**Product:** a benchtop six-stream fraction collector, built as a two-axis gantry that moves a row of outlets over standing vessels.

**Who and why**
- Process laboratories run several columns or reactors in parallel. They need timed samples from all six streams, unattended.

**Must do**
- Fill standard 96-well plates (ANSI/SLAS: 127.76 x 85.48 x 14.35 mm, wells at 9 mm, openings about 6.8 mm): four per run, with room for eight.
- Take vessels up to 180 mm tall after a manual reset.
- Travel: 260 mm across, 400 mm front to back.
- Speed: 32 mm/s across, 36 mm/s front to back.
- Push: 10 N at the outlets on each axis, never above 20 N against a hand or vessel.
- Carry 0.3 kg at the outlets and 80 N of vessels.
- Let users change the vessel pattern without tools or programming.
- Allow a second collecting area to be joined on behind, served by the same moving unit.
- Clear for loading from above, without tools.
- Stop key cuts both drives even if the processor hangs.

**Must fit**
- Bench space 500 wide x 650 deep x 500 mm high, travel and cable included, pump lines excluded.
- 12 mm laboratory stand rod.
- PTFE lines 1.8 mm outside, 0.8 mm bore, water at up to 0.5 bar; no joint over the vessels.
- 9 V, 12 W plug-in supply, sharing one cable with the pump's remote lines.

**Conditions**
- 0 to 40 °C, splashes, wiped controls.
- At most 8 kg with four plates; one person carries it.

**Making**
- 150 a year.
- A small sheet-metal and machining shop. No moulds or dedicated press tools; one fitter with hand tools.

# The design

Directions: x to the right, y to the rear, z up. Sizes are in mm.

**What the brief loads**

The tray carries 80 N. The head carries 0.3 kg, about 3 N. The worst event is an outlet driven into a vessel, because that force acts well below the drives. A 1.8 tube in a 6.8 well has 2.5 of room on each side, so moderate guiding is enough.

**1. Keep the base passive, so the mover lifts off**

A fixed gantry with belts along the base would need wiring there, and its belts would end at the joint to a second base. I put all drives and electronics in a bridge that stands loose on two toothed racks. It lifts off for loading and can run onto the next base. Each rack has 102 whole pitches, so the teeth continue across a joint.

The side frames are 15 square steel tube with 1.5 wall. With 25 N at mid-span a top bar sags 25 x 465³/(48 x 205,000 x 2,491) = 0.1 mm.

**2. One tray for plates and tall vessels**

A flat 1.5 sheet over the 455 span would sag 5.5 mm under 80 N. Lips 10 high raise its second moment from 87 to about 845 mm⁴. The lengthwise sag falls to 0.6 mm, and the stress is 4,550 x 9/845 = 48 MPa.

The cross members are 10 thick aluminium plates with horns, and their necks slide in slots in the uprights. With the horns down, the plates stand 1.65 under the tubing. Turned over and set low, the members leave about 208 for vessels.

**3. Keep the bridge square**

Driving one rack would let the bridge skew within its side play. One cross shaft therefore drives a 17-tooth, module 1.5 wheel on each rack. If one wheel takes the whole 12 N, the shaft twists by about 0.04 mm at the wheel's rim. Three flats in line set both wheels in phase. The front wheels idle on stub axles. Brass wheels run dry on acetal racks.

Guides on the cheeks run between the racks with 0.5 play on each side. Ramps lead them in when the bridge is set down.

**4. Stop a loose bridge from climbing**

Hold-down rollers would prevent lift-off, so only weight holds it: the bridge's 22 N and 4.5 N of ballast, a steel bar behind the pan. If it noses down, glides under the rod holders land on the tooth tips after 0.4, with the drive wheels still in mesh. From there the wheels climb at (22 x 46 + 4.5 x 101)/(41.5 + 77 tan 20°) = 21.1 N, or 19.7 N with the rated payload. Without the ballast it would be 14.6 and 13.1 N. The motor must stall below that.

At 0.08 N m, through 36:17 gears and a 12.75 wheel radius, the ideal force is 13.3 N. With 90 % gear efficiency it is 12 N. The current limit is therefore part of the mechanics.

**5. Move the head on one rod**

Two rods would need accurate alignment. I use one 8 mm stainless rod, which sags 0.08 mm under the 5 N head and payload. A fork on the arm straddles the drive chassis web and stops rotation. Its ±0.1 play at 28 below the rod becomes ±0.23 at the tubing tips, well inside the 2.5 available.

A screw of 8 mm lead would need 240 rpm for 32 mm/s. The motor gives about 90 x 8.4/12 = 63 rpm after the supply diode. A 16-tooth GT2 pulley moves 32 per turn, so it reaches 33.6 mm/s unloaded. At the current limit it pulls 0.08/0.0051 = 15.7 N. Belt tension of 10 N a run keeps the slack side tight up to 20 N. The two runs load the motor shaft with 20 x 13 = 260 N mm, against a rating of 500.

**6. Let the vessel pattern live on a strip**

Counting motor steps would need a program for each pattern. Instead, reflective sensors stop at lines on magnetic strips. The y strip clings to the left top bar. The x strip slides in through the right cheek on a steel holder that clicks home. A new pattern means new strips. A loose magnet ends the run after two rows of plates; moving it back opens the third.

**7. Six lines without a joint**

Each PTFE line runs unbroken through a stainless guide to its tip. A nut squeezes an O-ring onto it. The guides stand at 9, so six wells fill together. Each slides up 30 by hand and is held by a knurled screw, 8 wide so that the six fit side by side. The lines pass through a wire loop on a magnetic mast.

**8. Power, stop and wiring**

The board is planned for 1.3 A at 9 V, or 11.7 W. The stop key clears a latch that cuts the supply to both motor drivers without the processor. A clear foil seals keys, lamps and display.

One cable enters the right cheek through a strain relief. A four-core ribbon rolls along the pan behind the arm. Service loops let the cover rise 90 before anything is unplugged.

**Making 150 a year**
- Frames: sawn, slotted and drilled tube, TIG-welded and powder coated. The rails and the ballast are flat bar.
- Cover, pan, tray, chassis and bracket: laser-cut and bent, with open profiles that a standard brake can reach.
- Cheeks, holders, slider and guide block: milled aluminium, anodised.
- Cross members: laser-cut plate, then milled grooves.
- Wheels and gears: turned and hobbed. Racks: acetal bar, toothed and tapped.
- Axles, glides, guides, nuts, clamp screws and keys: turned from bar or tube.
- Bought: gear motors, belt, pulley, idler, 685 bearings, dry bushes, sensors, connectors, magnets and screws.
- Nothing needs a mould or a dedicated press tool.

**Assembly and service**
1. Weld and coat the frames; fit racks, blanking bars and rod clamps.
2. Trap the tray between the cross members, lower the frames over their necks and fit four M5 screws.
3. Screw the ballast to the pan from inside. Build the x drive on its chassis and the y motor on its bracket; screw both to the pan.
4. Fit the left cheek, cross shaft, strip guide and right cheek.
5. Fit the board to the cover, plug in the leads and close it.
6. Fit rod, slider and holders. With the bridge standing on a pair of racks, set the holders with a feeler gauge under the glides, then fit the guide block.
7. Slide in the strip and set the bridge down with equal tooth counts on both racks.
8. Fit guides, lines and mast.

Belt tension is reached with the cover off.

**Check against the brief**
- Plates: partly met, for four and for eight. With a plate's eight rows from front to back, six outlets would fill only six of them. The plates therefore lie turned a quarter, and their twelve wells from front to back fill in two stops of six. Four lie ready, two by two, and fill completely if they lie true; nothing sets their place across the tray yet, so it needs a stop. Eight fit three across, with an x strip for three that isn't drawn yet; the two in the third row fill only by half, as their last stop lies about 6 beyond the travel. For it the y strip needs a sixth line, and its rear end mark and the rear stops must stand about 10 further back, which the racks still allow. The outlets also stop over the ninth place, so a plate must lie there too, or they pour onto the tray.
- Tall vessels: met, 208 for 180.
- Travel across: missed. The hard stops allow 260, but the end marks stop an automatic run after about 160 on the strip for two plates across, and after about 245 on the one for three, though each reaches every column of its wells. For 260 the end marks must stand that far apart on a longer strip, and the hard stops must move out by the braking distance. At each stop the belt clamp is already within 0.3 of a pulley's flange, so bridge, belt and base must grow wider to suit; by how much has to be worked out.
- Travel front to back: met. The y strip's end marks leave the sensor 188 + 212 = 400 between them.
- Speed: 33.6 and 39.7 mm/s unloaded; loaded speed to be tested.
- Push front to back: 12 N at the wheels, met rearward, where the front wheels would lift only at (22 x 31 - 4.5 x 24)/41.5 = 13.8 N. Forward, the bridge without ballast would rest on its glides from about 22 x 19/(41.5 + 50 tan 20°) = 7 N. At a friction of 0.15 they would take about 2 N, which leaves no margin over 10 N. The ballast, 74 behind the front wheels, raises the 7 N to (22 x 19 + 4.5 x 74)/59.7 = 12.6 N. With the rated payload it is about 9.5 N, but the glides then take only about 1 N, and 11 N remains. The front wheels carry about 20 N on dry axles, which at a friction of 0.2 costs another 20 x 0.2 x 3/12.75 = 0.9 N. About 10 N is left, without margin and on guessed frictions: not shown, and to be tested. Ball bearings in the idle wheels would win back most of the 0.9 N. For the low tray the guides can go 46 lower, to their nuts. The front wheels would then lift at 574/87.5 = 6.6 N, and the loaded bridge climb at 1,366/115.5 = 11.8 N, under the stall, so each guide needs a collar that prevents it.
- Push across: not shown. The outlets stand far from the rod and tilt the slider on its bushes. On a slider 20 long, at a friction of 0.1, under 8 N would remain at the foremost outlet. The slider is therefore 48 long, the most that the rod holders leave room for, with a bush at each end: friction falls from about the whole push to 20/48 of it, and 15.7/1.42 = 11.1 N remains. The payload also presses the fork with 3 x 35.5/28 = 3.8 N; at a friction of 0.2 there, (15.7 - 0.8)/1.42 = 10.5 N is left. Both frictions are guesses, so this is to be tested with the rated payload; if it falls short, the x current limit must rise.
- Push limit of 20 N: met by calculation for a steady push, 12 and 15.7 N; current limits and the first impact to be tested.
- Payload 0.3 kg: met for rod sag. With it the wheels would climb at 13.1 N, only about 1 N above the stall. The ballast, 101 behind the glides, adds 4.5 x 101/69.5 = 6.5 N to that; climbing is to be tested.
- Tray 80 N: met, 48 MPa. Leaning 100 N on one edge is estimated at 190 MPa, close to the 235 yield; to be tested.
- Pattern change: partly met. The stops change without tools, and the guides are clamped by hand, but the outlets stay 9 apart; a wider spacing needs another guide block, and that takes a key. The block's two screws stand 6.6 apart between pan and guides. Where two hand screws can go, with room for fingers, has to be worked out.
- Clearing for loading: met, the loose bridge lifts off without tools.
- Second base: tooth pitch met; crossing to be tested with coupling bars, and with y strips that have no end marks at the joint. Neither is in the model yet; both must be drawn.
- Stop key: met by the latch. It is not a locking emergency stop.
- Bench space: met, about 431 x 574 from stop to stop, with the mast at 409 and the tubing slightly higher, within 500 x 650 x 500.
- Stand rod: met, two 12 mm clamps.
- Lines: no joint over the vessels, met; 0.5 bar to be tested.
- Supply: met, 11.7 of 12 W, in one cable with the pump's remote lines.
- Temperature and splashes: to be tested.
- Mass: the parts as drawn come to about 7.6 kg with plates and ballast; to be weighed.

Two weak spots follow from the loose bridge. A failed sensor could drive it off the racks, so each blanking bar carries a stop that reaches 7 inward. It meets the pan 2 beyond the travel, 12 below the glides, and comes off with the bar for a second base. Pressed against it at the 12 N stall, the bridge with the rated payload would nose down at about 13 N. That is too close on a guessed gear efficiency, and the impact is to be tested. In the last 13 of forward travel the glides leave the racks. The outlets are then ahead of the frame, but against a hand the loaded bridge would nose down from 9.5 N with nothing to catch it. The front blanking bars need a rest for the glides.

Four needs stay open: the full travel across, the last stop for eight plates, a guide block that is changed by hand, and the parts that join a second base. The model that follows has none of them yet, nor the x strip for three plates across, the tray's stop, the guides' collars and the glides' rest. It can't be released without them.

design.py (build123d, millimetres) builds the pieces and their assembly, and ends with product, the parts list, where each made piece names the folder of its shop programs. Its other words: bodies: what moves as one, the first standing still; joins: how the copies of a body hold; joints: a tree, each at 0 in the pose drawn; holds_by: the pair that keeps a setting, or hand, or load; lifts_off: kept on by its weight, or free to be pulled out; stops: copies that meet at the end of a range; couples: gears, screws, belts and cables; cables: drawn only; order: each copy with the way it comes from, and how far; show: about six seconds of the product at work; comes_out: pulls right out; carries: the load of its use; yearly: how many are made in a year; spec: the ratings, loads, sizes and flows of such a product; drives: what moves each axis; tools: tool points with their payload. Part 1 of 3:

FILE: design.py
"""Six-stream fraction collector: a bridge on two racks carries a row of outlets over four 96-well plates."""
import math

from build123d import *


UP = (Align.CENTER, Align.CENTER, Align.MIN)
DOWN = (Align.CENTER, Align.CENTER, Align.MAX)
SIDES = (-1, 1)  # left and right, or front and rear
CLEAR = {2.5: 2.9, 3: 3.4, 4: 4.5, 5: 5.5}  # clearance holes for screws
EDGE, SMALL_EDGE = 0.5, 0.3  # chamfers
LEAD_IN = 0.4  # at the mouth of each seat

# ---------------------------------------------------------------- base
WIDTH, FRAME_L, FRAME_H = 340, 480, 248
TUBE, TUBE_R = 15, 1.5
TUBE_WALL = 1.5
FRAME_X, POST_Y = (WIDTH - TUBE) / 2, (FRAME_L - TUBE) / 2
INNER_X = WIDTH / 2 - TUBE
POST_H, BOTTOM_L = FRAME_H - TUBE, FRAME_L - 2 * TUBE
POST_SLOT, VENT = 6.6, 3
RAIL_T, RACK_W, RACK_H = 3, 12, 12
MODULE, RACK_TEETH = 1.5, 102
RACK_PITCH = math.pi * MODULE
RACK_L = RACK_TEETH * RACK_PITCH  # whole pitches, so that coupled bases mesh
RACK_LINE = FRAME_H + RACK_H - MODULE
RACK_SCREWS, RACK_SCREW_Z, RACK_THREAD = [70 * k for k in range(-3, 4)], 4.5, 8
SINK = 6.72  # countersink for ISO 10642 M3
CAP_T, CAP_SHANK, CAP_L, CAP_SCREW = 5, 11.6, 35, 25
END_STOP = (5, 7)  # thickness, and reach inward from the top bar
STAND_ROD = 12  # laboratory stand rod
CLAMP_W, CLAMP_FRONT, CLAMP_REAR, CLAMP_BORE_X, CLAMP_CORNER = 19, 11, 17.5, 10, 4
CLAMP_SLIT, CLAMP_SCREW_Y, CLAMP_SEAT, CLAMP_SEAT_D = 1.5, 12.5, 4.5, 7.5
CLAMP_FIX, CLAMP_THREAD, ACCESS = 7.5, 5.3, 6.5
CROSS_TOP, CROSS_T, CROSS_H, HORN_H = 199, 10, 30, 80
HORN_ROOT, HORN_TIP, HORN_R = 135, 151, 6
TONGUE_END, NECK_T, GROOVE_W, GROOVE_X, TONGUE_THREAD = WIDTH / 2 - TUBE_WALL, 6, 2.5, 156, 12
TRAY_Z, TRAY_W = 194.5, 309
TRAY_T, TRAY_R, TRAY_LIP = 1.5, 1.5, 10
TRAY_SLOT, TRAY_SLOT_DEPTH, TRAY_TAB, TRAY_TAB_W = 2, 4, 3.5, 302
CROSS_FACE = POST_Y - CROSS_T / 2
TRAY_L = 2 * CROSS_FACE - 1
MAT_W, MAT_L, MAT_T, MAT_PITCH, MAT_STRAND = 302, 452, 1, (4, 5), 2
PLATE_L, PLATE_W, PLATE_H, WELL_PITCH, WELL_D = 127.76, 85.48, 14.35, 9, 6.8  # ANSI/SLAS microplate
PLATES_AT, PLATE_GAP = (57.6, -99.2), 0.2  # the plates lie turned a quarter; a third column fits on the left
PLATE_X = [PLATES_AT[0] + s * (PLATE_W + PLATE_GAP) / 2 for s in SIDES]
PLATE_Y = [PLATES_AT[1] + (k - 0.5) * (PLATE_L + PLATE_GAP) for k in range(3)]  # the strip is marked for three rows of plates; two are laid
COLUMNS = [x + (k - 3.5) * WELL_PITCH for x in PLATE_X for k in range(8)]
ROWS = [y + s * 3 * WELL_PITCH for y in PLATE_Y for s in SIDES][:5]  # six wells at each stop; the sixth stop would lie beyond the travel
STRIP_T, Y_STRIP = 0.6, (470, 12)
LINE_W, END_MARK, END_GAPS = 2, 10, (6, 3)
FRONT_MARK, LAST_LINE = (-210, 44), (218, 12)  # place and width; 400 lie between them
MAGNET, STOP_AT = (12, 3), (INNER_X + 6, 115)  # the stop magnet ends the run after the second row of plates

# ---------------------------------------------------------------- bridge: y from its front face, z from its underside
BRIDGE_AT = (0, -133, 226.5)
BRIDGE_D, BRIDGE_H, FRONT_H, SLOPE = 86, 75.5, 57.5, 24
SLOPE_RUN = (BRIDGE_H - FRONT_H) / math.tan(math.radians(SLOPE))
HALF_SPAN, SHEET, BEND_R, SEAM = 152, 1, 1, 0.1
SLOT_LOW, SLOT_HIGH, REAR_SEAM = 26.5, 33, 0.3
CHEEK_T, CHEEK_LOW, SKIRT_T, GUIDE_T, GUIDE_LOW = 20, 36, 1.5, 2.5, 22  # the guides have 0.5 of play to each rack
RAMP = (GUIDE_T - SKIRT_T) / math.tan(math.radians(30))  # leads skirt and guide in between the racks
FOOT, FEET = (8, 3), [(s * 135, y) for s in SIDES for y in (10, 76)]
RIM_H, RIM_W, RIM_THIN, RIM_R, REAR_POST, REAR_PAD = 7, 7, 2.5, 3.5, 34, 62
RIM_SCREW, PAN_SCREWS, COVER_SCREWS = 3.8, (12, 74), (30.5, 67)
BALLAST, BALLAST_Z, BALLAST_SCREWS, BALLAST_THREAD = (234, 10, 25), 1, [(s * 60, 17) for s in SIDES], 6.5
POCKET_DEPTH, WHEEL_POCKET, WHEEL_Y = 11, 30, (17, 67)
WHEEL_TEETH, WHEEL_W, WHEEL_BOSS, HUB_D, HUB_L, BACKLASH = 17, 7, (8, 0.4), 14, 8, 0.08
WHEEL_R = MODULE * WHEEL_TEETH / 2
WHEEL_Z = RACK_LINE + WHEEL_R - BRIDGE_AT[2]
WALL_X = HALF_SPAN + POCKET_DEPTH
BEARING = (5, 11, 5)  # 685 ball bearing
BEARING_SEAT, JOURNAL, BEARING_RING, BEARING_RELIEF = 11.01, 5.005, 6.9, (9, 1)  # seat H7, journal k5
SHAFT_D, FLAT_L, FLAT_DEPTH, RUNNING = 6, 8, 0.5, 0.04
SHAFT_L = 2 * (WALL_X + BEARING[2])
STUB_HEAD, STUB_JOURNAL, STUB_SPIGOT, STUB_SEAT = (10, 1.5), 7.7, (4.02, 5.5), (4, 7)  # the spigot is knurled
GEAR_MODULE, GEAR_TEETH, PINION_TEETH, GEAR_W, PINION_HUB = 0.8, 36, 17, 5, (11, 6)
GEAR_LEAN, GEAR_CENTRES = 30, GEAR_MODULE * (GEAR_TEETH + PINION_TEETH) / 2
MOTOR_D, GEARBOX_L, CAN_D, CAN_L, MOTOR_BOSS, MOTOR_PCD, MOTOR_THREAD = 22, 21.7, 21.9, 32, (12, 2), 17, 4
MOTOR_SHAFT, MOTOR_FLAT, TERMINAL_AT, TERMINAL_L = (4, 18), 14, 0.33 * CAN_D, 6  # the shaft runs right through the pulley
MOTOR_HOLES = [(i * MOTOR_PCD / 8 ** 0.5, j * MOTOR_PCD / 8 ** 0.5) for i in SIDES for j in SIDES]
MOTOR_PILOT, HUB_GAP = MOTOR_BOSS[0] + 0.3, 2.5
Y_MOTOR = (-72, WHEEL_Y[1] - GEAR_CENTRES * math.sin(math.radians(GEAR_LEAN)), WHEEL_Z - GEAR_CENTRES * math.cos(math.radians(GEAR_LEAN)))
GEAR_X = Y_MOTOR[0] + HUB_GAP + PINION_HUB[1]
PLATE_T, PLATE_R = 2, 2  # chassis and bracket
BRACKET_W, BRACKET_FOOT, BRACKET_SCREWS, MESH_PLAY = 24, 20, (12, 6.5), 1.5
CLINCH_SHANK, CLINCH_BODY = (4.2, 0.9), (6.3, 1.5)  # self-clinching nut M3
BELT_PITCH, BELT_W, BELT_TEETH, PULLEY_TEETH = 2, 6, 300, 16  # GT2 belt
BELT_BACK, BELT_LAND, BELT_TOOTH = 0.376, 0.254, [(0.216, 0.706), (0.481, 0.471), (0.68, 0)]
PULLEY_R = PULLEY_TEETH * BELT_PITCH / (2 * math.pi)
PULLEY_FACE, PULLEY_FLANGE, PULLEY_HUB, IDLER_W = 7, (13, 1), (12, 6), 9
IDLER_RACE, SHIM_T = 4.2, 0.5  # the shims bear on the inner rings alone
PULLEY_X, BELT_SPAN = 140, (BELT_TEETH - PULLEY_TEETH) * BELT_PITCH / 2
IDLER_X, TENSION = PULLEY_X - BELT_SPAN, 3
ARM_LOW, ARM_TOP = 28.5, 32
PULLEY_Z = ARM_LOW - PULLEY_R - BELT_BACK
WEB_Y, WEB_TOP, WEB_FOOT, WEB_HALF, WEB_STEP = 23, 25.7, 17, 144.5, 9
EAR_X, EAR_TOP, EAR_END, CHASSIS_SCREWS = (-137.3, 128.5), 34, 151, [(x, WEB_Y - 11.5) for x in (-120, 0, 120)]
BELT_Y = WEB_Y - HUB_GAP - PULLEY_HUB[1] - PULLEY_FLANGE[1] - PULLEY_FACE / 2
LEVER_T, LEVER_W, LEVER_TOP, LEVER_TAIL = WEB_Y - PLATE_T - BELT_Y - IDLER_W / 2 - SHIM_T, 7, 33.5, (-120, 6, 14)
LEVER_PIVOT, LEVER_SPIGOT, LOCK_Z, JACK_AT, JACK_L = (-140, 11), (4, 1.8), 30, (-126, 17.8), 12
ROD_D, ROD_Y, ROD_Z, ROD_L, ROD_FIT = 8, -8, 51.5, 319, 0.04
HOLDER_IN, HOLDER_W, HOLDER_H, HOLDER_FLANGE, HOLDER_BOSS, HOLDER_SEAT = 154.5, 15.5, 21, 5, (7.5, 14), 5.3
HOLDER_SCREW_X, HOLDER_SCREWS, HOLDER_THREAD = 166, (40.5, 54.5), 6.5
GLIDE_AT, GLIDE_D, GLIDE_GAP, GLIDE_SPIGOT, GLIDE_SEAT = (HOLDER_BOSS[0] / 2, -10), 7, 0.4, (4.02, 5), (4, 6.5)  # the spigot is knurled
GLIDE_H = BRIDGE_AT[2] + FRONT_H - HOLDER_H - FRAME_H - RACK_H - GLIDE_GAP
STRIP_Y, STRIP_Z, X_STRIP, X_STRIP_AT = 42, 48.3, (270, 13), -8
CARRIER_T, CARRIER_H, CARRIER_SEAT, CARRIER_TAB, CARRIER_R = 1.5, 19, 7, 12, 2.5
CARRIER_SLOT, STRIP_SLOT, SLOT_R, MOUTH, MOUTH_R, MOUTH_DEPTH = (2, 19.9), (2, 14.4), 0.75, (8, 22.8), 3, 4
FINGER, FINGER_GAP, BARB, NOSE, NOSE_RUN, NOSE_SEAT = (55, 2.5), 1.5, 1.2, (4.5, 6), 11.5, (2.6, 9)
TRACK_FLAT, TRACK_GAP, TRACK_LIP, TRACK_SEAT, TRACK_NOTCH, TRACK_PLAY = 18, 2.2, 2, 3, (7, 1), 0.2  # the strip holder's guide
CARRIER_END, CARRIER_OUT = -HALF_SPAN - CARRIER_SEAT, HALF_SPAN + CHEEK_T + CARRIER_R + CARRIER_T
CARRIER_Y = STRIP_Y + STRIP_T + CARRIER_T / 2
CABLE_AT, CABLE_D, BOOT, BOOT_THREAD, CABLE_WAY = (53, 64.5), 5, (14, 8.5, 36), (10, 9), 12
PLUG_AT, PLUG_L = (234, 53, -150), 34
RIBBON_CLIP, RIBBON_CORE, RIBBON_Z, TIE = (-10, 62), 0.9, 6.2, (2.4, 0.9)
CLIP_BASE, CLIP_ROOM, CLIP_L, CLIP_WALL = 10, (7, 4), 5, 1
LOOPS, LOOP_Z, LOW_CLIPS, TOP_CLIP = {"left": (-128, -73), "middle": (-35, 40)}, (19, 66), [(x, 8) for x in (0, 110)], (126, 52)  # service loops: x of their clips and of their far end
REED, REED_Y, REED_GROOVE, REED_DEEP = (4, 19), 43, (4.2, 40), 6
REED_X, REED_Z = HALF_SPAN - RIM_H + REED_DEEP - REED[0] / 2, SHEET + RIM_W / 2

# The panel: x along the bridge, y up the slope, z out of the cover.
PANEL = Plane((0, 0, FRONT_H), x_dir=(1, 0, 0), z_dir=(0, -math.sin(math.radians(SLOPE)), math.cos(math.radians(SLOPE))))
OVERLAY, OVERLAY_AT, OVERLAY_R = (211, 32), (6, 21.7), 3
OVERLAY_T, FOIL_T = 0.3, 0.125
KEY_D, KEY_ROW = 10.5, 13
KEY_HOLE, KEY_FLANGE, KEY_CROWN = 11, (12, 0.6), (4, 0.4)
DIGIT_KEYS = [(37 + 12.5 * k, KEY_ROW) for k in range(4)]
KEYS = [(-40.5, 14.5), (-22.5, 14.5), (-22.5, 29.5), (7.5, 29.5), (7.5, 14.5), *DIGIT_KEYS, (98, KEY_ROW)]
RUN_LAMP, MODE_LAMPS, LAMP_HOLE = (-67.5, 14.5), [(89, 24.3), (89, 31.6)], 3.3
WINDOW, WINDOW_AT, WINDOW_LAP = (50, 13), (sum(x for x, _ in DIGIT_KEYS) / len(DIGIT_KEYS), 27.3), 1
DISPLAY, DISPLAY_AT = (10, 13, 8.5), [(x, WINDOW_AT[1]) for x, _ in DIGIT_KEYS]  # a digit 9.9 high over each of the four keys, on its spacer
STANDOFFS, STANDOFF_D, STANDOFF_L = [(-94, 22), (-38, 28), (23, 12.3), (86.2, 12.3), (103, 29)], 4.2, 10
BOARD, BOARD_AT, BOARD_T, BOARD_R = (242, 38), (11, 24), 1.6, 1
BOARD_HOLE = {2.5: 2.7, 3: 3.2}
SWITCH, BUTTON_D, SWITCH_H, SWITCH_TRAVEL = (6, 6, 3.5), 3.5, 8, 0.25
SOCKET_MOUTH, SOCKET_H = 6.25, 4.8
SOCKET_ROW = BOARD_AT[1] + BOARD[1] / 2 - SOCKET_MOUTH
SOCKETS = {"Y sensor": (3, -101, SOCKET_ROW, 0), "Y motor": (2, -88, SOCKET_ROW, 0), "X motor": (2, -60, SOCKET_ROW, 0), "X sensor": (4, -20, SOCKET_ROW, 0),
           "reed": (2, 19, SOCKET_ROW, 0), "remote": (7, BOARD_AT[0] + BOARD[0] / 2 - SOCKET_MOUTH, 30, -90)}  # ways, place, turn
SENSOR = (7, 7, 6)  # reflective sensor CNY70
X_BOARD, X_BOARD_HOLES, X_SENSORS = (18, 53), [(s * 5.5, 31) for s in SIDES], [(0, 41), (0, 48.6)]
X_SOCKET, TIE_HOLE = (3, 8 + SOCKET_MOUTH), (-5.7, 7)
RIM_NOTCH = (31, 5.5)  # the foot of this board enters the left rim
X_BOARD_LOW = STRIP_Z - (X_SENSORS[0][1] + X_SENSORS[1][1]) / 2
Y_BOARD, Y_BOARD_HOLES, Y_SENSOR, Y_SOCKET = (20, 27), [(s * 6.5, 3.2) for s in SIDES], (0, 12.9), (0, 27 - SOCKET_MOUTH)
Y_BOARD_AT, Y_BOARD_SEAT, Y_BOARD_THREAD, SENSOR_WINDOW = (55, 1.6), 5.2, 4.2, 8.5  # the sensor stands 1.6 from its strip
MAST_AT, MAST_BASE, MAST_CONE, MAST_NECK, MAST_KNOB, MAST_H = (112, 78), (25, 5), 2.5, 12, (18, 3.5), 22
MAST_SOCKET, MAST_MAGNET, GLUE_ROOM = 10, (20, 4), 0.1
WIRE_D, WIRE_H, WIRE_BEND, WIRE_LEAD, LOOP_R, LOOP_PITCH, LOOP_SWEEP = 1.5, 100, 3, 6, 10, 3.6, 590

# ---------------------------------------------------------------- head: x from the row of guides, y and z as on the bridge
HEAD_X = 111.5
SLIDER_X, SLIDER_D, SLIDER_TOP = (-36, 12), 14, 60  # as long as the rod holders allow
ARM_X = (-8, 12)
BUSH = (8, 10, 10)
ARM_SCREWS, BLOCK_SCREWS = [[(x, ROD_Y + s * 3.3) for s in SIDES] for x in (8, -1)]
SLIDER_THREAD = 9.5
GRIP_X, GRIP_L, GRIP_Y, GRIP_T = -14, 10.6, (6.5, 18.2), 4.5  # belt clamp
GRIP_SCREWS, GRIP_GROOVE, GRIP_CREST = [(GRIP_X + s * 2.6, 15.6) for s in SIDES], (1.2, 1.45), 0.55
FORK_X, FORK_Y, FORK_LOW, FORK_TOP, FORK_PLAY = (GRIP_X - GRIP_L / 2, -13.5), 18.4, 21, 26.5, 0.2
POST_Y0, POST_Y1, POST_TOP, ARM_R = 26.4, 32.9, 38, 1.5
CRANK_Y, CRANK_X = (-7, 2, 4.8), -2  # the arm is cranked to the left, ahead of the pulley
SENSOR_X = FORK_X[1] - X_BOARD[0] / 2
GUIDES, GUIDE_D, GUIDE_BORE, GUIDE_L, GUIDE_TIP, GUIDE_HOLE = [-21 - WELL_PITCH * k for k in range(6)], 5, 2, 102, -9.5, 5.1
GUIDES_Y = sum(GUIDES) / len(GUIDES)
BLOCK_X, BLOCK_FRONT, BLOCK_Z = (-6, 4), -71, (20.5, 40.5)
GUIDE_THREAD, GUIDE_NOSE, GUIDE_END = (GUIDE_D, 0.5), (3.5, 2), 7.5
HAND_SCREW = (8, 6, 10)  # head diameter, head height, length
NUT_D, NUT_H = 7, 8
NUT_THREAD, NUT_CORE, NUT_SEAT, NUT_ROOM = 4.5, (4.5, 5.4), 3.6, 6.8  # the seat shuts the O-ring in all round
ORING, ORING_GAP, TUBING, TUBING_OUT = (1.5, 1), 0.85, (1.8, 0.8), 4
NUT_Z = GUIDE_TIP + GUIDE_L + ORING_GAP - NUT_ROOM
TUBING_L = NUT_Z + NUT_H + 2 - GUIDE_TIP + TUBING_OUT
X_RANGE = [EAR_X[0] - FORK_X[0] - HEAD_X, EAR_X[1] - FORK_X[1] - HEAD_X]
Y_RANGE = [-FRAME_L / 2 - CAP_T - BRIDGE_AT[1], FRAME_L / 2 + CAP_T - BRIDGE_AT[1] - BRIDGE_D]  # from stop to stop, 2 beyond the travel at each end
GUIDE_LIFT = 30


# ================================================================ shared features
def span(x, y, mode=Mode.ADD):
    """A rectangle from x[0] to x[1] and from y[0] to y[1], in the open sketch."""
    with Locations((sum(x) / 2, sum(y) / 2)):
        Rectangle(abs(x[1] - x[0]), abs(y[1] - y[0]), mode=mode)


def drill(points, way, d, depth, core=None, deeper=0):
    """Holes from points along way, in the open part; a blind thread has its core hole deeper."""
    with Locations(*[Plane(p, z_dir=way) for p in points]):
        Cylinder(d / 2, depth, align=UP, mode=Mode.SUBTRACT)
        if core:
            Cylinder(core / 2, depth + deeper, align=UP, mode=Mode.SUBTRACT)


def lead_in(points, way, d):
    """Chamfers the mouths of bores that go from points along way."""
    with Locations(*[Plane(p, z_dir=way) for p in points]):
        Cone(d / 2 + LEAD_IN, d / 2 - LEAD_IN, 2 * LEAD_IN, align=UP, mode=Mode.SUBTRACT)


def turned(*outline):
    """A body of revolution about z, from (radius, z) corners."""
    with BuildPart() as body:
        with BuildSketch(Plane.XZ):
            Polygon(*outline, align=None)
        revolve(axis=Axis.Z)
    return body.part


def bent(path, thickness, radius):
    """The section of a bent sheet whose outer face follows path, turning right at each corner."""
    points = [Vector(*p) for p in path]
    normals = [(b - a).normalized().cross(Vector(0, 0, 1)) for a, b in zip(points, points[1:])]
    inner = [p + (a + b) * thickness / (1 + a.dot(b)) for p, a, b in zip(points, normals[:1] + normals, normals + normals[-1:])]
    with BuildSketch() as section:
        Polygon(*inner, *points[::-1], align=None)
        for corners, r in ((points, radius + thickness), (inner, radius)):
            fillet([section.vertices().sort_by_distance(p)[0] for p in corners[1:-1]], r)
    return section.sketch


def gear_outline(module, teeth):
    """Involute teeth of 20 degrees, the first on +x."""
    pitch, angle = module * teeth / 2, math.radians(20)
    base, tip, root = pitch * math.cos(angle), pitch + module, pitch - 1.25 * module
    involute = lambda r: math.tan(math.acos(base / r)) - math.acos(base / r)
    half = lambda r: (math.pi * module - 2 * BACKLASH) / (4 * pitch) + involute(pitch) - involute(max(r, base))
    polar = lambda r, a: (r * math.cos(a), r * math.sin(a))
    start, step, foot = root + 0.45 * module, 2 * math.pi / teeth, 0.38 * module / root
    flank = [(r, half(r)) for r in (start, pitch, tip)]
    fillet_arc = [(root, half(start) + foot), (root + 0.14 * module, half(start) + 0.35 * foot), flank[0]]
    tooth = [[(r, s * t) for r, t in arc] for arc in (flank, fillet_arc) for s in SIDES]
    tooth += [[(tip, s * half(tip)) for s in (-1, 0, 1)], [(root, t) for t in (fillet_arc[0][1], step / 2, step - fillet_arc[0][1])]]
    return Face(Wire([Edge.make_three_point_arc(*[polar(r, k * step + t) for r, t in arc]) for k in range(teeth) for arc in tooth]))


def square_tube(plane, length):
    with BuildPart() as tube:
        with BuildSketch(plane):
            RectangleRounded(TUBE, TUBE, TUBE_R)
            Rectangle(TUBE - 2 * TUBE_WALL, TUBE - 2 * TUBE_WALL, mode=Mode.SUBTRACT)
        extrude(amount=length / 2, both=True)
    return tube.part


# ================================================================ base (the outside of a frame is -x)
POST_SCREWS = (HORN_H / 2, CROSS_TOP - HORN_H / 2)  # tray low and tray high
CAP_SCREWS = [s * (FRAME_L / 2 - CAP_SCREW) for s in SIDES]


def make_upright():
    with BuildPart() as post:
        add(square_tube(Plane.XY.offset(POST_H / 2), POST_H))
        with BuildSketch(Plane.YZ):
            SlotCenterToCenter(2 * CROSS_TOP, POST_SLOT, rotation=90)  # the cross member's neck slides up this slot
        extrude(amount=TUBE, mode=Mode.SUBTRACT)
        drill([(0, 0, z) for z in POST_SCREWS], (-1, 0, 0), CLEAR[5], TUBE)
    return post.part


def frame_bar(length, caps, clamp):
    with BuildPart() as bar:
        add(square_tube(Plane.XZ, length))
        if caps:
            drill([(0, y, 0) for y in CAP_SCREWS], (-1, 0, 0), CLEAR[4], TUBE)
        if clamp:  # the rod clamp's screws go in from inside
            drill([(0, s * CLAMP_FIX, 0) for s in SIDES], (-1, 0, 0), CLEAR[3], TUBE)
            drill([(0, s * CLAMP_FIX, 0) for s in SIDES], (1, 0, 0), ACCESS, TUBE)
        if not caps and not clamp:  # vent for welding
            drill([(0, 0, 0)], (0, 0, -1), VENT, TUBE)
    return bar.part


def make_left_top_bar():
    return frame_bar(FRAME_L, True, True)


def make_right_top_bar():
    return frame_bar(FRAME_L, True, False)


def make_left_bottom_bar():
    return frame_bar(BOTTOM_L, False, True)


def make_right_bottom_bar():
    return frame_bar(BOTTOM_L, False, False)


def make_rail():
    with BuildPart() as rail:
        Box(RAIL_T, FRAME_L, RACK_H, align=UP)
        with Locations(*[Plane((-RAIL_T / 2, y, RACK_SCREW_Z), z_dir=(-1, 0, 0)) for y in RACK_SCREWS]):
            CounterSinkHole(CLEAR[3] / 2, SINK / 2, RAIL_T, counter_sink_angle=90)
    return rail.part


def make_rack():
    lean, root = math.tan(math.radians(20)), RACK_H - 2.25 * MODULE
    mouth, floor = RACK_PITCH / 4 + MODULE * lean, RACK_PITCH / 4 - 1.25 * MODULE * lean
    tooth = [(floor, root), (mouth, RACK_H), (RACK_PITCH - mouth, RACK_H), (RACK_PITCH - floor, root)]
    teeth = [(k * RACK_PITCH - RACK_L / 2 + y, z) for k in range(RACK_TEETH) for y, z in tooth]
    section = Face(Wire.make_polygon([(RACK_L / 2, root), (RACK_L / 2, 0), (-RACK_L / 2, 0), (-RACK_L / 2, root), *teeth]))
    with BuildPart() as rack:
        extrude(Plane.YZ * section, amount=RACK_W / 2, both=True)
        drill([(-RACK_W / 2, y, RACK_SCREW_Z) for y in RACK_SCREWS], (1, 0, 0), 3, RACK_THREAD, 2.5, 1.5)
    return rack.part


def make_blanking_bar():
    """Closes an end of a top bar and stops the bridge there; a coupling bar takes its place when bases are joined."""
    with BuildPart() as bar:
        Box(CAP_SHANK, CAP_L, CAP_SHANK, align=(Align.CENTER, Align.MIN, Align.CENTER))
        with BuildSketch(Plane.XZ):
            RectangleRounded(TUBE, TUBE, TUBE_R)
        extrude(amount=CAP_T)
        with BuildSketch(Plane.XZ.offset(CAP_T)):  # the stop reaches inward, into the way of the pan
            with Locations((END_STOP[1] / 2, 0)):
                RectangleRounded(TUBE + END_STOP[1], TUBE, TUBE_R)
        extrude(amount=END_STOP[0])
        chamfer([e for k in (0, -1) for e in bar.faces().sort_by(Axis.Y)[k].edges()], EDGE)
        drill([(-TUBE / 2, CAP_SCREW, 0)], (1, 0, 0), 4, TUBE)
    return bar.part


def make_rod_clamp():
    with BuildPart() as clamp:
        with BuildSketch():
            span((-CLAMP_W, 0), (-CLAMP_FRONT, CLAMP_REAR))
            chamfer(vertices().sort_by_distance((-CLAMP_W, -CLAMP_FRONT))[0], CLAMP_CORNER)
            with Locations((-CLAMP_BORE_X, 0)):
                Circle(STAND_ROD / 2, mode=Mode.SUBTRACT)
                Rectangle(CLAMP_SLIT, CLAMP_REAR, align=(Align.CENTER, Align.MIN), mode=Mode.SUBTRACT)
        extrude(amount=TUBE / 2, both=True)
        for s in SIDES:
            lead_in([(-CLAMP_BORE_X, 0, s * TUBE / 2)], (0, 0, -s), STAND_ROD)
        outside = [(-CLAMP_W, CLAMP_SCREW_Y, 0)]
        drill(outside, (1, 0, 0), 4, CLAMP_W)
        drill(outside, (1, 0, 0), CLEAR[4], CLAMP_W - CLAMP_BORE_X)
        drill(outside, (1, 0, 0), CLAMP_SEAT_D, CLAMP_SEAT)
        drill([(0, s * CLAMP_FIX, 0) for s in SIDES], (-1, 0, 0), 3, CLAMP_THREAD, 2.5, 1)
    return clamp.part


def make_cross_member():
    """Horns down, the tray's groove toward +y."""
    half = [(HORN_ROOT, -CROSS_H), (HORN_TIP, -HORN_H), (TONGUE_END, -HORN_H), (TONGUE_END, 0)]
    with BuildPart() as member:
        with BuildSketch(Plane.XZ):
            Polygon(*half, *[(-x, z) for x, z in half[::-1]], align=None)
            fillet(vertices().group_by(Axis.Y)[1], HORN_R)
            chamfer([v for v in vertices() if abs(v.X) > GROOVE_X], 2 * EDGE)  # lead-in to the upright
        extrude(amount=CROSS_T / 2, both=True)
        with Locations(*[(s * GROOVE_X, t * (NECK_T + CROSS_T) / 2, 0) for s in SIDES for t in SIDES]):
            Box(GROOVE_W, CROSS_T, HORN_H, align=DOWN, mode=Mode.SUBTRACT)  # for the lips of the upright's slot
        with Locations((0, CROSS_T / 2, TRAY_Z - CROSS_TOP)):
            Box(2 * GROOVE_X, 2 * TRAY_SLOT_DEPTH, TRAY_SLOT, align=UP, mode=Mode.SUBTRACT)
        for s in SIDES:
            drill([(s * TONGUE_END, 0, -HORN_H / 2)], (-s, 0, 0), 5, TONGUE_THREAD, 4.2, 2.5)
    return member.part


TRAY_PATH = [(TRAY_W / 2, TRAY_LIP), (TRAY_W / 2, 0), (-TRAY_W / 2, 0), (-TRAY_W / 2, TRAY_LIP)]


def make_tray():
    section = bent(TRAY_PATH, TRAY_T, TRAY_R)
    with BuildPart() as tray:
        extrude(Plane.XZ * section, amount=TRAY_L / 2, both=True)
        Box(TRAY_TAB_W, 2 * (CROSS_FACE + TRAY_TAB), TRAY_T, align=UP)  # its ends lie in the cross members
    return tray.part


def make_mat():
    """Extruded net: one layer of strands across another."""
    (px, py), layer = MAT_PITCH, MAT_T / 2
    along = [Pos(x * px - (MAT_W - MAT_STRAND) / 2, 0, 0) * Box(MAT_STRAND, MAT_L, layer, align=UP) for x in range(MAT_W // px + 1)]
    across = [Pos(0, y * py - (MAT_L - MAT_STRAND) / 2, layer) * Box(MAT_W, MAT_STRAND, layer, align=UP) for y in range(MAT_L // py + 1)]
    return Compound([strand.solid() for strand in along + across])


def make_well_plate():
    wall, foot = 1, 2.4
    with BuildPart() as plate:
        with BuildSketch():
            RectangleRounded(PLATE_L, PLATE_W, 2)
        extrude(amount=foot)
        with BuildSketch():
            RectangleRounded(PLATE_L - wall, PLATE_W - wall, 1.5)
        extrude(amount=PLATE_H)
        Box(PLATE_L - 3 * wall, PLATE_W - 3 * wall, PLATE_H - wall, align=UP, mode=Mode.SUBTRACT)
        with Locations((0, 0, PLATE_H)), GridLocations(WELL_PITCH, WELL_PITCH, 12, 8):
            Cylinder(WELL_D / 2 + 0.6, PLATE_H - foot, align=DOWN)
            Cylinder(WELL_D / 2, PLATE_H - foot - wall, align=DOWN, mode=Mode.SUBTRACT)
    return plate.part


def coding_strip(size, lines):
    """Magnetic band; lines: (place, width, from, to) of the marks that the sensors stop at."""
    with BuildPart() as strip:
        Box(*size, STRIP_T, align=UP)
        with BuildSketch(Plane.XY.offset(STRIP_T)):
            for at, width, low, high in lines:
                span((at - width / 2, at + width / 2), (low * size[1] / 2, high * size[1] / 2))
        extrude(amount=-0.1, mode=Mode.SUBTRACT)
    return strip.part


def make_y_strip():
    """Two lines for each row of plates: at each the outlets stand over six of the twelve wells from front to back. The third row has only its first. The wide line at the rear ends the run.
    The long mark at the front is home and limit: it lies under the sensor wherever the bridge stands too far forward, and from it the bridge only runs rearward."""
    return coding_strip(Y_STRIP, [(y - GUIDES_Y + Y_BOARD_AT[0], LINE_W, -1, 1) for y in ROWS] + [(*mark, -1, 1) for mark in (FRONT_MARK, LAST_LINE)])


def make_x_strip():
    """A line for each column of wells. The left end mark is the lower half and runs to the strip's end, so that it lies under the sensor wherever the head stands too far left;
    the right one, the upper half, begins 6 before the stop.
    The strip for three plates across, not drawn here, has eight more lines on the left, and its left end mark ends 85.68 further left."""
    lines, reach = [x + SENSOR_X - X_STRIP_AT for x in COLUMNS], (LINE_W + END_MARK) / 2
    home = lines[0] - END_GAPS[0] - LINE_W / 2
    return coding_strip(X_STRIP, [(x, LINE_W, -1, 1) for x in lines] + [((home - X_STRIP[0] / 2) / 2, home + X_STRIP[0] / 2, -1, 0), (lines[-1] + END_GAPS[1] + reach, END_MARK, 0, 1)])


# ================================================================ housing of the bridge
COVER_PATH = [(0, SLOT_HIGH), (0, FRONT_H), (SLOPE_RUN, BRIDGE_H), (BRIDGE_D, BRIDGE_H), (BRIDGE_D, SLOT_LOW + REAR_SEAM)]
PAN_PATH = [(BRIDGE_D, SLOT_LOW), (BRIDGE_D, 0), (0, 0), (0, SLOT_LOW)]
RIM_X = HALF_SPAN - RIM_SCREW
COVER_HOLES = [(s * RIM_X, z) for s in SIDES for z in COVER_SCREWS]
PAN_HOLES = [(s * RIM_X, y) for s in SIDES for y in PAN_SCREWS]
BRACKET_HOLES = [(Y_MOTOR[0] - BRACKET_SCREWS[0], Y_MOTOR[1] + s * BRACKET_SCREWS[1]) for s in SIDES]
PANEL_HOLES = [(p, KEY_HOLE) for p in KEYS] + [(p, LAMP_HOLE) for p in (RUN_LAMP, *MODE_LAMPS)]
PANE = (WINDOW[0] + 2 * WINDOW_LAP, WINDOW[1] + 2 * WINDOW_LAP)


def make_cover():
    section = bent(COVER_PATH, SHEET, BEND_R)
    with BuildPart() as cover:
        extrude(Plane.YZ * section, amount=HALF_SPAN - SEAM, both=True)
        with BuildSketch(PANEL):
            for at, d in PANEL_HOLES + [(p, STANDOFF_D) for p in STANDOFFS]:
                with Locations(at):
                    Circle(d / 2)
            with Locations(WINDOW_AT):
                RectangleRounded(*PANE, 1)
        extrude(amount=-SHEET, mode=Mode.SUBTRACT)
        drill([(x, BRIDGE_D, z) for x, z in COVER_HOLES], (0, -1, 0), CLEAR[3], SHEET)
    return cover.part


def make_pan():
    section = bent(PAN_PATH, SHEET, BEND_R)
    with BuildPart() as pan:
        extrude(Plane.YZ * section, amount=HALF_SPAN - SEAM, both=True)
        drill(PAN_HOLES + CHASSIS_SCREWS, (0, 0, 1), CLEAR[3], SHEET)
        drill([(x, BRIDGE_D, z) for x, z in BALLAST_SCREWS], (0, -1, 0), CLEAR[3], SHEET)
        with BuildSketch():
            with Locations(*BRACKET_HOLES):  # slots set the mesh of the Y gears
                SlotCenterToCenter(MESH_PLAY, CLEAR[3], rotation=90)
        extrude(amount=SHEET, mode=Mode.SUBTRACT)
    return pan.part


def make_ballast():
    """Flat bar behind the pan: it keeps the bridge down when an outlet pushes forward."""
    with BuildPart() as bar:
        with Locations((0, BRIDGE_D, BALLAST_Z)):
            Box(*BALLAST, align=(Align.CENTER, Align.MIN, Align.MIN))
        chamfer(bar.faces().sort_by(Axis.Y)[-1].edges(), EDGE)
        drill([(x, BRIDGE_D, z) for x, z in BALLAST_SCREWS], (0, 1, 0), 3, BALLAST_THREAD, 2.5, 1.5)
    return bar.part


def bridge_outline(inset, radius):
    """The bridge's section, inset from the outside of cover and pan."""
    rise = inset * math.tan(math.radians(90 - SLOPE) / 2)
    run = inset * math.tan(math.radians(SLOPE) / 2)
    with BuildSketch() as outline:
        Polygon((inset, inset), (BRIDGE_D - inset, inset), (BRIDGE_D - inset, BRIDGE_H - inset), (SLOPE_RUN + run, BRIDGE_H - inset), (inset, FRONT_H - rise), align=None)
        fillet(outline.vertices(), radius)
    return outline.sketch


def cheek_body(board_seat=False):
    """As on the right: x = 0 is the face against cover and pan, the rim goes into them."""
    outside, spigot, hollow = bridge_outline(0, BEND_R + SHEET), bridge_outline(SHEET, BEND_R + 0.5), bridge_outline(SHEET + RIM_THIN, RIM_R)
    with BuildPart() as cheek:
        for low, thickness in ((0, SKIRT_T), (GUIDE_LOW, GUIDE_T), (CHEEK_LOW, CHEEK_T)):  # skirt, its guide along the rack, body
            with BuildSketch(Plane.YZ):
                add(outside)
                span((0, BRIDGE_D), (low, BRIDGE_H), Mode.INTERSECT)
            extrude(amount=thickness)
        with BuildSketch(Plane.XZ):  # ramps at the lower edges of skirt and guide
            for low, thickness in ((0, SKIRT_T), (GUIDE_LOW, GUIDE_T)):
                Polygon((thickness - GUIDE_T + SKIRT_T, low), (thickness, low), (thickness, low + RAMP), align=None)
        extrude(amount=-BRIDGE_D, mode=Mode.SUBTRACT)
        with BuildSketch(Plane.YZ):
            add(spigot)
            add(hollow, mode=Mode.SUBTRACT)
            span((0, RIM_W + SHEET), (0, BRIDGE_H), Mode.SUBTRACT)
            span((BRIDGE_D / 2, BRIDGE_D), (REAR_POST, REAR_PAD), Mode.SUBTRACT)
            rear = (BRIDGE_D - SHEET - RIM_W, BRIDGE_D)
            span((PAN_SCREWS[0] - RIM_W, BRIDGE_D), (0, SHEET + RIM_W))
            span(rear, (0, REAR_POST))
            span(rear, (REAR_PAD, BRIDGE_H))
            add(spigot, mode=Mode.INTERSECT)
            fillet([vertices().sort_by_distance((rear[0], z))[0] for z in (SHEET + RIM_W, BRIDGE_H - SHEET - RIM_THIN)], RIM_R)
        extrude(amount=-RIM_H)
        if board_seat:
            with Locations((-Y_BOARD_SEAT, Y_BOARD_AT[0], 0)):
                Box(RIM_H, Y_BOARD[0] + 1, Y_BOARD[1], align=(Align.MAX, Align.CENTER, Align.MIN), mode=Mode.SUBTRACT)
            with BuildSketch(Plane.YZ.offset(-RIM_H)):
                span((RIM_NOTCH[0], Y_BOARD_AT[0] - (Y_BOARD[0] + 1) / 2), (0, Y_BOARD[1]))
            extrude(amount=RIM_NOTCH[1], mode=Mode.SUBTRACT)
        with BuildSketch(Plane.YZ.offset(-RIM_H)):  # room for the wheels
            with Locations(*[(y, WHEEL_Z) for y in WHEEL_Y]):
                Circle(WHEEL_POCKET / 2)
        extrude(amount=RIM_H + POCKET_DEPTH, mode=Mode.SUBTRACT)
        stub, bearing = [[(POCKET_DEPTH, y, WHEEL_Z)] for y in WHEEL_Y]
        drill(bearing, (1, 0, 0), BEARING_SEAT, BEARING[2], *BEARING_RELIEF)
        lead_in(bearing, (1, 0, 0), BEARING_SEAT)
        drill(stub, (1, 0, 0), *STUB_SEAT)
        lead_in(stub, (1, 0, 0), STUB_SEAT[0])
        drill([(-RIM_SCREW, y, SHEET) for y in PAN_SCREWS], (0, 0, 1), 3, RIM_W + 0.1)
        drill([(-RIM_SCREW, BRIDGE_D - SHEET, z) for z in COVER_SCREWS], (0, -1, 0), 3, RIM_W + 0.1)
        drill([(HOLDER_SCREW_X - HALF_SPAN, 0, z) for z in HOLDER_SCREWS], (0, 1, 0), 3, HOLDER_THREAD, 2.5, 1.5)
        chamfer(cheek.faces().sort_by(Axis.X)[-1].outer_wire().edges(), EDGE)
        chamfer([e for face in cheek.faces().filter_by(Axis.X).group_by(Axis.X)[0] for e in face.edges()], LEAD_IN)
    return cheek.part


TRACK_POCKET = (TRACK_GAP + 2 * SHEET + TRACK_PLAY, TRACK_FLAT + TRACK_GAP + 2 * SHEET + 2 * TRACK_PLAY)
TRACK_X = (-HALF_SPAN - TRACK_SEAT + TRACK_PLAY, WALL_X - TRACK_PLAY)


def strip_pocket(size, radius, start, end, centre=(CARRIER_Y, STRIP_Z)):
    """A pocket for the strip holder or its guide, in the open cheek.."""
    with BuildSketch(Plane.YZ.offset(start)) as pocket:
        with Locations(centre):
            RectangleRounded(*size, radius)
    extrude(pocket.sketch, amount=end - start, mode=Mode.SUBTRACT)


def make_right_cheek():
    with BuildPart() as cheek:
        add(cheek_body())
        strip_pocket(TRACK_POCKET, TRACK_GAP / 2 + SHEET, 0, POCKET_DEPTH)
        strip_pocket(MOUTH, MOUTH_R, CHEEK_T - MOUTH_DEPTH, CHEEK_T)
        strip_pocket(CARRIER_SLOT, SLOT_R, 0, CHEEK_T)
        strip_pocket(STRIP_SLOT, SLOT_R, 0, CHEEK_T, (STRIP_Y + (STRIP_T + CARRIER_T) / 2 - 2 * TRACK_PLAY, STRIP_Z))  # the strip passes only if it faces the sensors
        drill([(0, *CABLE_AT)], (1, 0, 0), CABLE_WAY, POCKET_DEPTH, BOOT_THREAD[0], CHEEK_T)
        with BuildSketch(Plane.YZ.offset(-RIM_H)):  # bed of the reed switch
            with Locations((REED_Y, REED_Z)):
                SlotOverall(REED_GROOVE[1], REED_GROOVE[0])
        extrude(amount=REED_DEEP, mode=Mode.SUBTRACT)
    return cheek.part


def make_left_cheek():
    with BuildPart() as cheek:
        add(cheek_body(board_seat=True))
        strip_pocket(TRACK_POCKET, TRACK_GAP / 2 + SHEET, 0, TRACK_SEAT)
        strip_pocket(NOSE_SEAT, 1.25, 0, CARRIER_SEAT, (CARRIER_Y, STRIP_Z - (CARRIER_H - NOSE[1]) / 2))
        with BuildSketch(Plane.YZ):  # the Y sensor looks through the skirt
            with Locations((Y_BOARD_AT[0], Y_BOARD_AT[1] + Y_SENSOR[1])):
                RectangleRounded(SENSOR_WINDOW, SENSOR_WINDOW, 1.5)
        extrude(amount=SKIRT_T, mode=Mode.SUBTRACT)
        drill([(-Y_BOARD_SEAT, Y_BOARD_AT[0] + y, Y_BOARD_AT[1] + z) for y, z in Y_BOARD_HOLES], (1, 0, 0), 2.5, Y_BOARD_THREAD, 2.05, 1)
        mirror(about=Plane.YZ, mode=Mode.REPLACE)
    return cheek.part


def make_right_rod_holder():
    with BuildPart() as holder:
        with BuildSketch(Plane.XZ):
            span((0, HOLDER_W), (FRONT_H - HOLDER_H, FRONT_H))
        extrude(amount=HOLDER_FLANGE)
        with BuildSketch(Plane.XZ):
            span((0, HOLDER_BOSS[0]), (FRONT_H - HOLDER_H, FRONT_H))
        extrude(amount=HOLDER_BOSS[1])
        chamfer(holder.faces().sort_by(Axis.Y)[0].edges(), EDGE)
        drill([(0, ROD_Y, ROD_Z)], (1, 0, 0), ROD_D, HOLDER_SEAT)
        lead_in([(0, ROD_Y, ROD_Z)], (1, 0, 0), ROD_D)
        drill([(HOLDER_SCREW_X - HOLDER_IN, 0, z) for z in HOLDER_SCREWS], (0, -1, 0), CLEAR[3], HOLDER_FLANGE)
        drill([(*GLIDE_AT, FRONT_H - HOLDER_H)], (0, 0, 1), *GLIDE_SEAT)
        lead_in([(*GLIDE_AT, FRONT_H - HOLDER_H)], (0, 0, 1), GLIDE_SEAT[0])
    return holder.part


def make_left_rod_holder():
    with BuildPart() as holder:
        add(make_right_rod_holder())
        mirror(about=Plane.YZ, mode=Mode.REPLACE)
    return holder.part


def make_glide():
    """Under each rod holder, just clear of the rack: if the bridge noses down it lands on the tooth tips, while the drive wheels are still in mesh.."""
    with BuildPart() as glide:
        Cylinder(GLIDE_D / 2, GLIDE_H, align=DOWN)
        Cylinder(GLIDE_SPIGOT[0] / 2, GLIDE_SPIGOT[1], align=UP)
        chamfer([glide.edges().sort_by(Axis.Z)[k] for k in (0, -1)], EDGE)
    return glide.part


def make_x_rod():
    with BuildPart() as rod:
        Cylinder((ROD_D - ROD_FIT) / 2, ROD_L)
        chamfer(rod.edges().filter_by(GeomType.CIRCLE), EDGE)
    return rod.part


FINGER_TIP = WALL_X + 2
CARRIER_PATH = [(CARRIER_END, CARRIER_T), (CARRIER_OUT, CARRIER_T), (CARRIER_OUT, CARRIER_T - CARRIER_TAB)]
BARB_OUTLINE = [(WALL_X - 5, 0), (WALL_X + 0.2, 0), (WALL_X + 0.2 - BARB, BARB), (WALL_X - 1.5, BARB)]  # it goes in with about 5 N and comes out with 6 to 10


def make_strip_holder():
    """Steel carrier of the X strip, lying flat."""
    section = bent(CARRIER_PATH, CARRIER_T, CARRIER_R)
    edge, nose = -CARRIER_H / 2, CARRIER_H / 2 - NOSE[1]
    with BuildPart() as holder:
        extrude(Plane.XZ * section, amount=CARRIER_H / 2, both=True)
        with BuildSketch():
            Polygon((CARRIER_END, edge), (CARRIER_END + NOSE[0] + NOSE_RUN, edge), (CARRIER_END + NOSE[0], nose), (CARRIER_END, nose), align=None)
            span((FINGER_TIP - FINGER[0], FINGER_TIP + FINGER_GAP), (edge + FINGER[1], edge + FINGER[1] + FINGER_GAP))
            span((FINGER_TIP, FINGER_TIP + FINGER_GAP), (edge, edge + FINGER[1]))
        extrude(amount=CARRIER_T, mode=Mode.SUBTRACT)
        chamfer(holder.edges().filter_by(Axis.Z).group_by(Axis.X)[0], 4 * EDGE)  # lead-in
        with BuildSketch():
            Polygon(*[(x, edge - h) for x, h in BARB_OUTLINE[::-1]], align=None)
        extrude(amount=CARRIER_T)
    return holder.part


def make_strip_guide():
    """Two open hems lead the strip holder from cheek to cheek, clear of the sensors."""
    lip = TRACK_FLAT / 2 - TRACK_LIP
    with BuildPart() as guide:
        with BuildSketch(Plane.YZ.offset(TRACK_X[0])):
            SlotCenterToCenter(TRACK_FLAT, TRACK_GAP + 2 * SHEET)
            SlotCenterToCenter(TRACK_FLAT, TRACK_GAP, mode=Mode.SUBTRACT)
            span((-lip, lip), (-TRACK_GAP - SHEET, 0), Mode.SUBTRACT)
        extrude(amount=TRACK_X[1] - TRACK_X[0])
        with BuildSketch(Plane.YZ.offset(TRACK_X[1])):
            span((-TRACK_FLAT, TRACK_NOTCH[1] - TRACK_FLAT / 2), (0, TRACK_GAP + SHEET))
            span((-TRACK_FLAT, 0), (-TRACK_GAP - SHEET, 0))
        extrude(amount=-TRACK_NOTCH[0], mode=Mode.SUBTRACT)
    return guide.part


# ================================================================ panel and boards
def make_overlay():
    """The panel's lower layer, self-adhesive on both faces, cut out where the top foil must flex or be seen through."""
    with BuildPart() as overlay:
        with BuildSketch():
            with Locations(OVERLAY_AT):
                RectangleRounded(*OVERLAY, OVERLAY_R)
            for at, d in PANEL_HOLES:
                with Locations(at):
                    Circle(d / 2, mode=Mode.SUBTRACT)
            with Locations(WINDOW_AT):
                RectangleRounded(*WINDOW, 0.5, mode=Mode.SUBTRACT)
        extrude(amount=OVERLAY_T)
    return overlay.part


def make_top_foil():
    """Closes the panel over keys, lamps and window, so that it can be wiped."""
    with BuildPart() as foil:
        with BuildSketch():
            with Locations(OVERLAY_AT):
                RectangleRounded(*OVERLAY, OVERLAY_R)
        extrude(amount=FOIL_T)
    return foil.part


def make_display_window():
    with BuildPart() as pane:
        with BuildSketch():
            RectangleRounded(PANE[0] - 0.4, PANE[1] - 0.4, 1)
        extrude(amount=SHEET)
    return pane.part


KEY_H = STANDOFF_L - SWITCH_H + OVERLAY_T  # it lies between the switch's button and the top foil


def make_key():
    with BuildPart() as key:
        Cylinder(KEY_D / 2, KEY_H - KEY_CROWN[1], align=UP)
        with Locations((0, 0, KEY_H)):
            Cone(KEY_D / 2, KEY_CROWN[0] / 2, KEY_CROWN[1], align=DOWN)  # room for the foil to flex
        Cylinder(KEY_FLANGE[0] / 2, KEY_FLANGE[1], align=UP)  # keeps it behind the cover
    return key.part


def circuit_board(size, centre, holes, screw):
    with BuildPart() as board:
        with BuildSketch():
            with Locations(centre):
                RectangleRounded(*size, BOARD_R)
            with Locations(*holes):
                Circle(BOARD_HOLE[screw] / 2, mode=Mode.SUBTRACT)
        extrude(amount=BOARD_T)
    return board.part


def make_main_board():
    return circuit_board(BOARD, BOARD_AT, STANDOFFS, 3)


def make_x_sensor_board():
    return circuit_board(X_BOARD, (0, X_BOARD[1] / 2), [*X_BOARD_HOLES, TIE_HOLE], 2.5)


def make_y_sensor_board():
    return circuit_board(Y_BOARD, (0, Y_BOARD[1] / 2), Y_BOARD_HOLES, 2.5)


# ================================================================ Y drive
def toothed_wheel(module, teeth, width, bore, hub=None, boss=None):
    """Teeth from z = 0 up, the hub with its set screw above them, a thrust boss below."""
    outline = gear_outline(module, teeth)
    with BuildPart() as wheel:
        extrude(outline, amount=width, dir=(0, 0, 1))
        if hub:
            Cylinder(hub[0] / 2, width + hub[1], align=UP)
            drill([(0, 0, width + hub[1] / 2)], (1, 0, 0), 3, hub[0])
        if boss:
            Cylinder(boss[0] / 2, boss[1], align=DOWN)
        Cylinder(bore / 2, 4 * width + 2 * HUB_L, mode=Mode.SUBTRACT)
        lead_in([(0, 0, width + (hub[1] if hub else 0))], (0, 0, -1), bore)
        lead_in([(0, 0, -boss[1] if boss else 0)], (0, 0, 1), bore)
    return wheel.part


def make_drive_wheel():
    return toothed_wheel(MODULE, WHEEL_TEETH, WHEEL_W, SHAFT_D, (HUB_D, HUB_L))


def make_idle_wheel():
    return toothed_wheel(MODULE, WHEEL_TEETH, WHEEL_W, SHAFT_D, None, WHEEL_BOSS)


def make_shaft_gear():
    return toothed_wheel(GEAR_MODULE, GEAR_TEETH, GEAR_W, SHAFT_D, (HUB_D, HUB_L))


def make_motor_pinion():
    return toothed_wheel(GEAR_MODULE, PINION_TEETH, GEAR_W, MOTOR_SHAFT[0], PINION_HUB)


WHEEL_X = WALL_X - WHEEL_BOSS[1]
SHAFT_FLATS = [-(WHEEL_X - WHEEL_W - HUB_L / 2), GEAR_X + GEAR_W + HUB_L / 2, WHEEL_X - WHEEL_W - HUB_L / 2]


def make_cross_shaft():
    with BuildPart() as shaft:
        Cylinder(JOURNAL / 2, SHAFT_L)
        chamfer(shaft.edges().filter_by(GeomType.CIRCLE), EDGE)
        Cylinder((SHAFT_D - RUNNING) / 2, 2 * WALL_X)  # its shoulders lie against the bearings
        with Locations(*[(SHAFT_D - FLAT_DEPTH, 0, z) for z in SHAFT_FLATS]):  # in line, so that both wheels are in phase
            Box(SHAFT_D, SHAFT_D, FLAT_L, mode=Mode.SUBTRACT)
    return shaft.part

def make_stub_axle():
    with BuildPart() as axle:
        Cylinder(STUB_SPIGOT[0] / 2, STUB_SPIGOT[1], align=DOWN)
        chamfer(axle.edges().sort_by(Axis.Z)[0], EDGE)
        Cylinder((SHAFT_D - RUNNING) / 2, STUB_JOURNAL, align=UP)
        with Locations((0, 0, STUB_JOURNAL)):
            Cylinder(STUB_HEAD[0] / 2, STUB_HEAD[1], align=UP)
    return axle.part


def motor_holes(at):
    with Locations(at):
        Circle(MOTOR_PILOT / 2, mode=Mode.SUBTRACT)
        with Locations(*MOTOR_HOLES):
            Circle(CLEAR[2.5] / 2, mode=Mode.SUBTRACT)


BRACKET_AXIS = Y_MOTOR[2] - SHEET
BRACKET_PATH = [(PLATE_T, BRACKET_AXIS + BRACKET_W / 2), (PLATE_T, 0), (-BRACKET_FOOT, 0)]


def make_motor_bracket():
    """x = 0 is the face against the motor, z = 0 the pan."""
    section = bent(BRACKET_PATH, PLATE_T, PLATE_R)
    with BuildPart() as bracket:
        extrude(Plane.XZ * section, amount=BRACKET_W / 2, both=True)
        with BuildSketch(Plane.YZ):
            span((-BRACKET_W / 2, BRACKET_W / 2), (0, BRACKET_AXIS))
            with Locations((0, BRACKET_AXIS)):
                Circle(BRACKET_W / 2)
            motor_holes((0, BRACKET_AXIS))
        extrude(amount=BRACKET_FOOT, both=True, mode=Mode.INTERSECT)
        drill([(-BRACKET_SCREWS[0], s * BRACKET_SCREWS[1], 0) for s in SIDES], (0, 0, 1), CLINCH_SHANK[0], PLATE_T)
    return bracket.part


# ================================================================ X drive
CHASSIS_PATH = [(WEB_Y, EAR_TOP), (WEB_Y, SHEET), (WEB_Y - WEB_FOOT, SHEET)]
WEB_OUTLINE = [(-WEB_HALF, WEB_STEP), (-EAR_END, WEB_STEP), (-EAR_END, EAR_TOP), (EAR_X[0], EAR_TOP), (EAR_X[0], WEB_TOP),
               (EAR_X[1], WEB_TOP), (EAR_X[1], EAR_TOP), (EAR_END, EAR_TOP), (EAR_END, WEB_STEP), (WEB_HALF, WEB_STEP)]


def make_x_chassis():
    """Its web carries the motor and the idler's lever, and guides the arm's fork; the ears are the stops."""
    section = bent(CHASSIS_PATH, PLATE_T, PLATE_R)
    with BuildPart() as chassis:
        extrude(Plane.YZ * section, amount=EAR_END, both=True)
        with BuildSketch(Plane.XZ):
            Polygon((-WEB_HALF, 0), (WEB_HALF, 0), *WEB_OUTLINE[::-1], align=None)
            motor_holes((PULLEY_X, PULLEY_Z))
            with Locations((IDLER_X, PULLEY_Z), (IDLER_X, LOCK_Z)):  # for the tip of the idler's screw, and for the lock screw
                SlotCenterToCenter(TENSION, CLEAR[3], mode=Mode.SUBTRACT)
            with Locations(LEVER_PIVOT):
                Circle((LEVER_SPIGOT[0] + 0.1) / 2, mode=Mode.SUBTRACT)
        extrude(amount=-WEB_Y, mode=Mode.INTERSECT)
        drill([(x, y, SHEET) for x, y in CHASSIS_SCREWS], (0, 0, 1), CLINCH_SHANK[0], PLATE_T)
    return chassis.part


LEVER_HOLES = [(IDLER_X, PULLEY_Z), (IDLER_X, LOCK_Z)]


def make_idler_lever():
    """Carries the idler; y = 0 lies on the web. With the cover off, the screw in its tail is run down on the chassis until the belt's lower run sounds 65 Hz,
    which is 10 N; it holds that by itself, and the lock screw is then tightened from the rear."""
    (tail, low, high), left, right = LEVER_TAIL, IDLER_X - LEVER_W / 2, IDLER_X + LEVER_W / 2
    with BuildPart() as lever:
        with BuildSketch(Plane.XZ):
            Polygon((IDLER_X + 1, low), (tail, low), (tail, high), (right, high), (right, LEVER_TOP), (left, LEVER_TOP), (left, high), align=None)
            fillet(vertices().sort_by_distance((right, high))[0], RIM_R)
        extrude(amount=LEVER_T)
        with BuildSketch(Plane.XZ):
            with Locations(LEVER_PIVOT):
                Circle(LEVER_SPIGOT[0] / 2)
        extrude(amount=-LEVER_SPIGOT[1])
        chamfer(lever.edges().sort_by(Axis.Y)[-1], SMALL_EDGE)
        drill([(x, 0, z) for x, z in LEVER_HOLES], (0, -1, 0), 3, LEVER_T)
        drill([(JACK_AT[0], JACK_AT[1] - WEB_Y + PLATE_T, high)], (0, 0, -1), 3, high - low)
    return lever.part


SLIDER_Y = (ROD_Y - SLIDER_D / 2, ROD_Y + SLIDER_D / 2)
NECK_X = (GRIP_X - GRIP_L / 2, GRIP_X + GRIP_L / 2)
POST_X = (SENSOR_X - X_BOARD[0] / 2, FORK_X[1])
ARM_BOARD_HOLES = [(SENSOR_X + x, X_BOARD_LOW + z) for x, z in X_BOARD_HOLES]
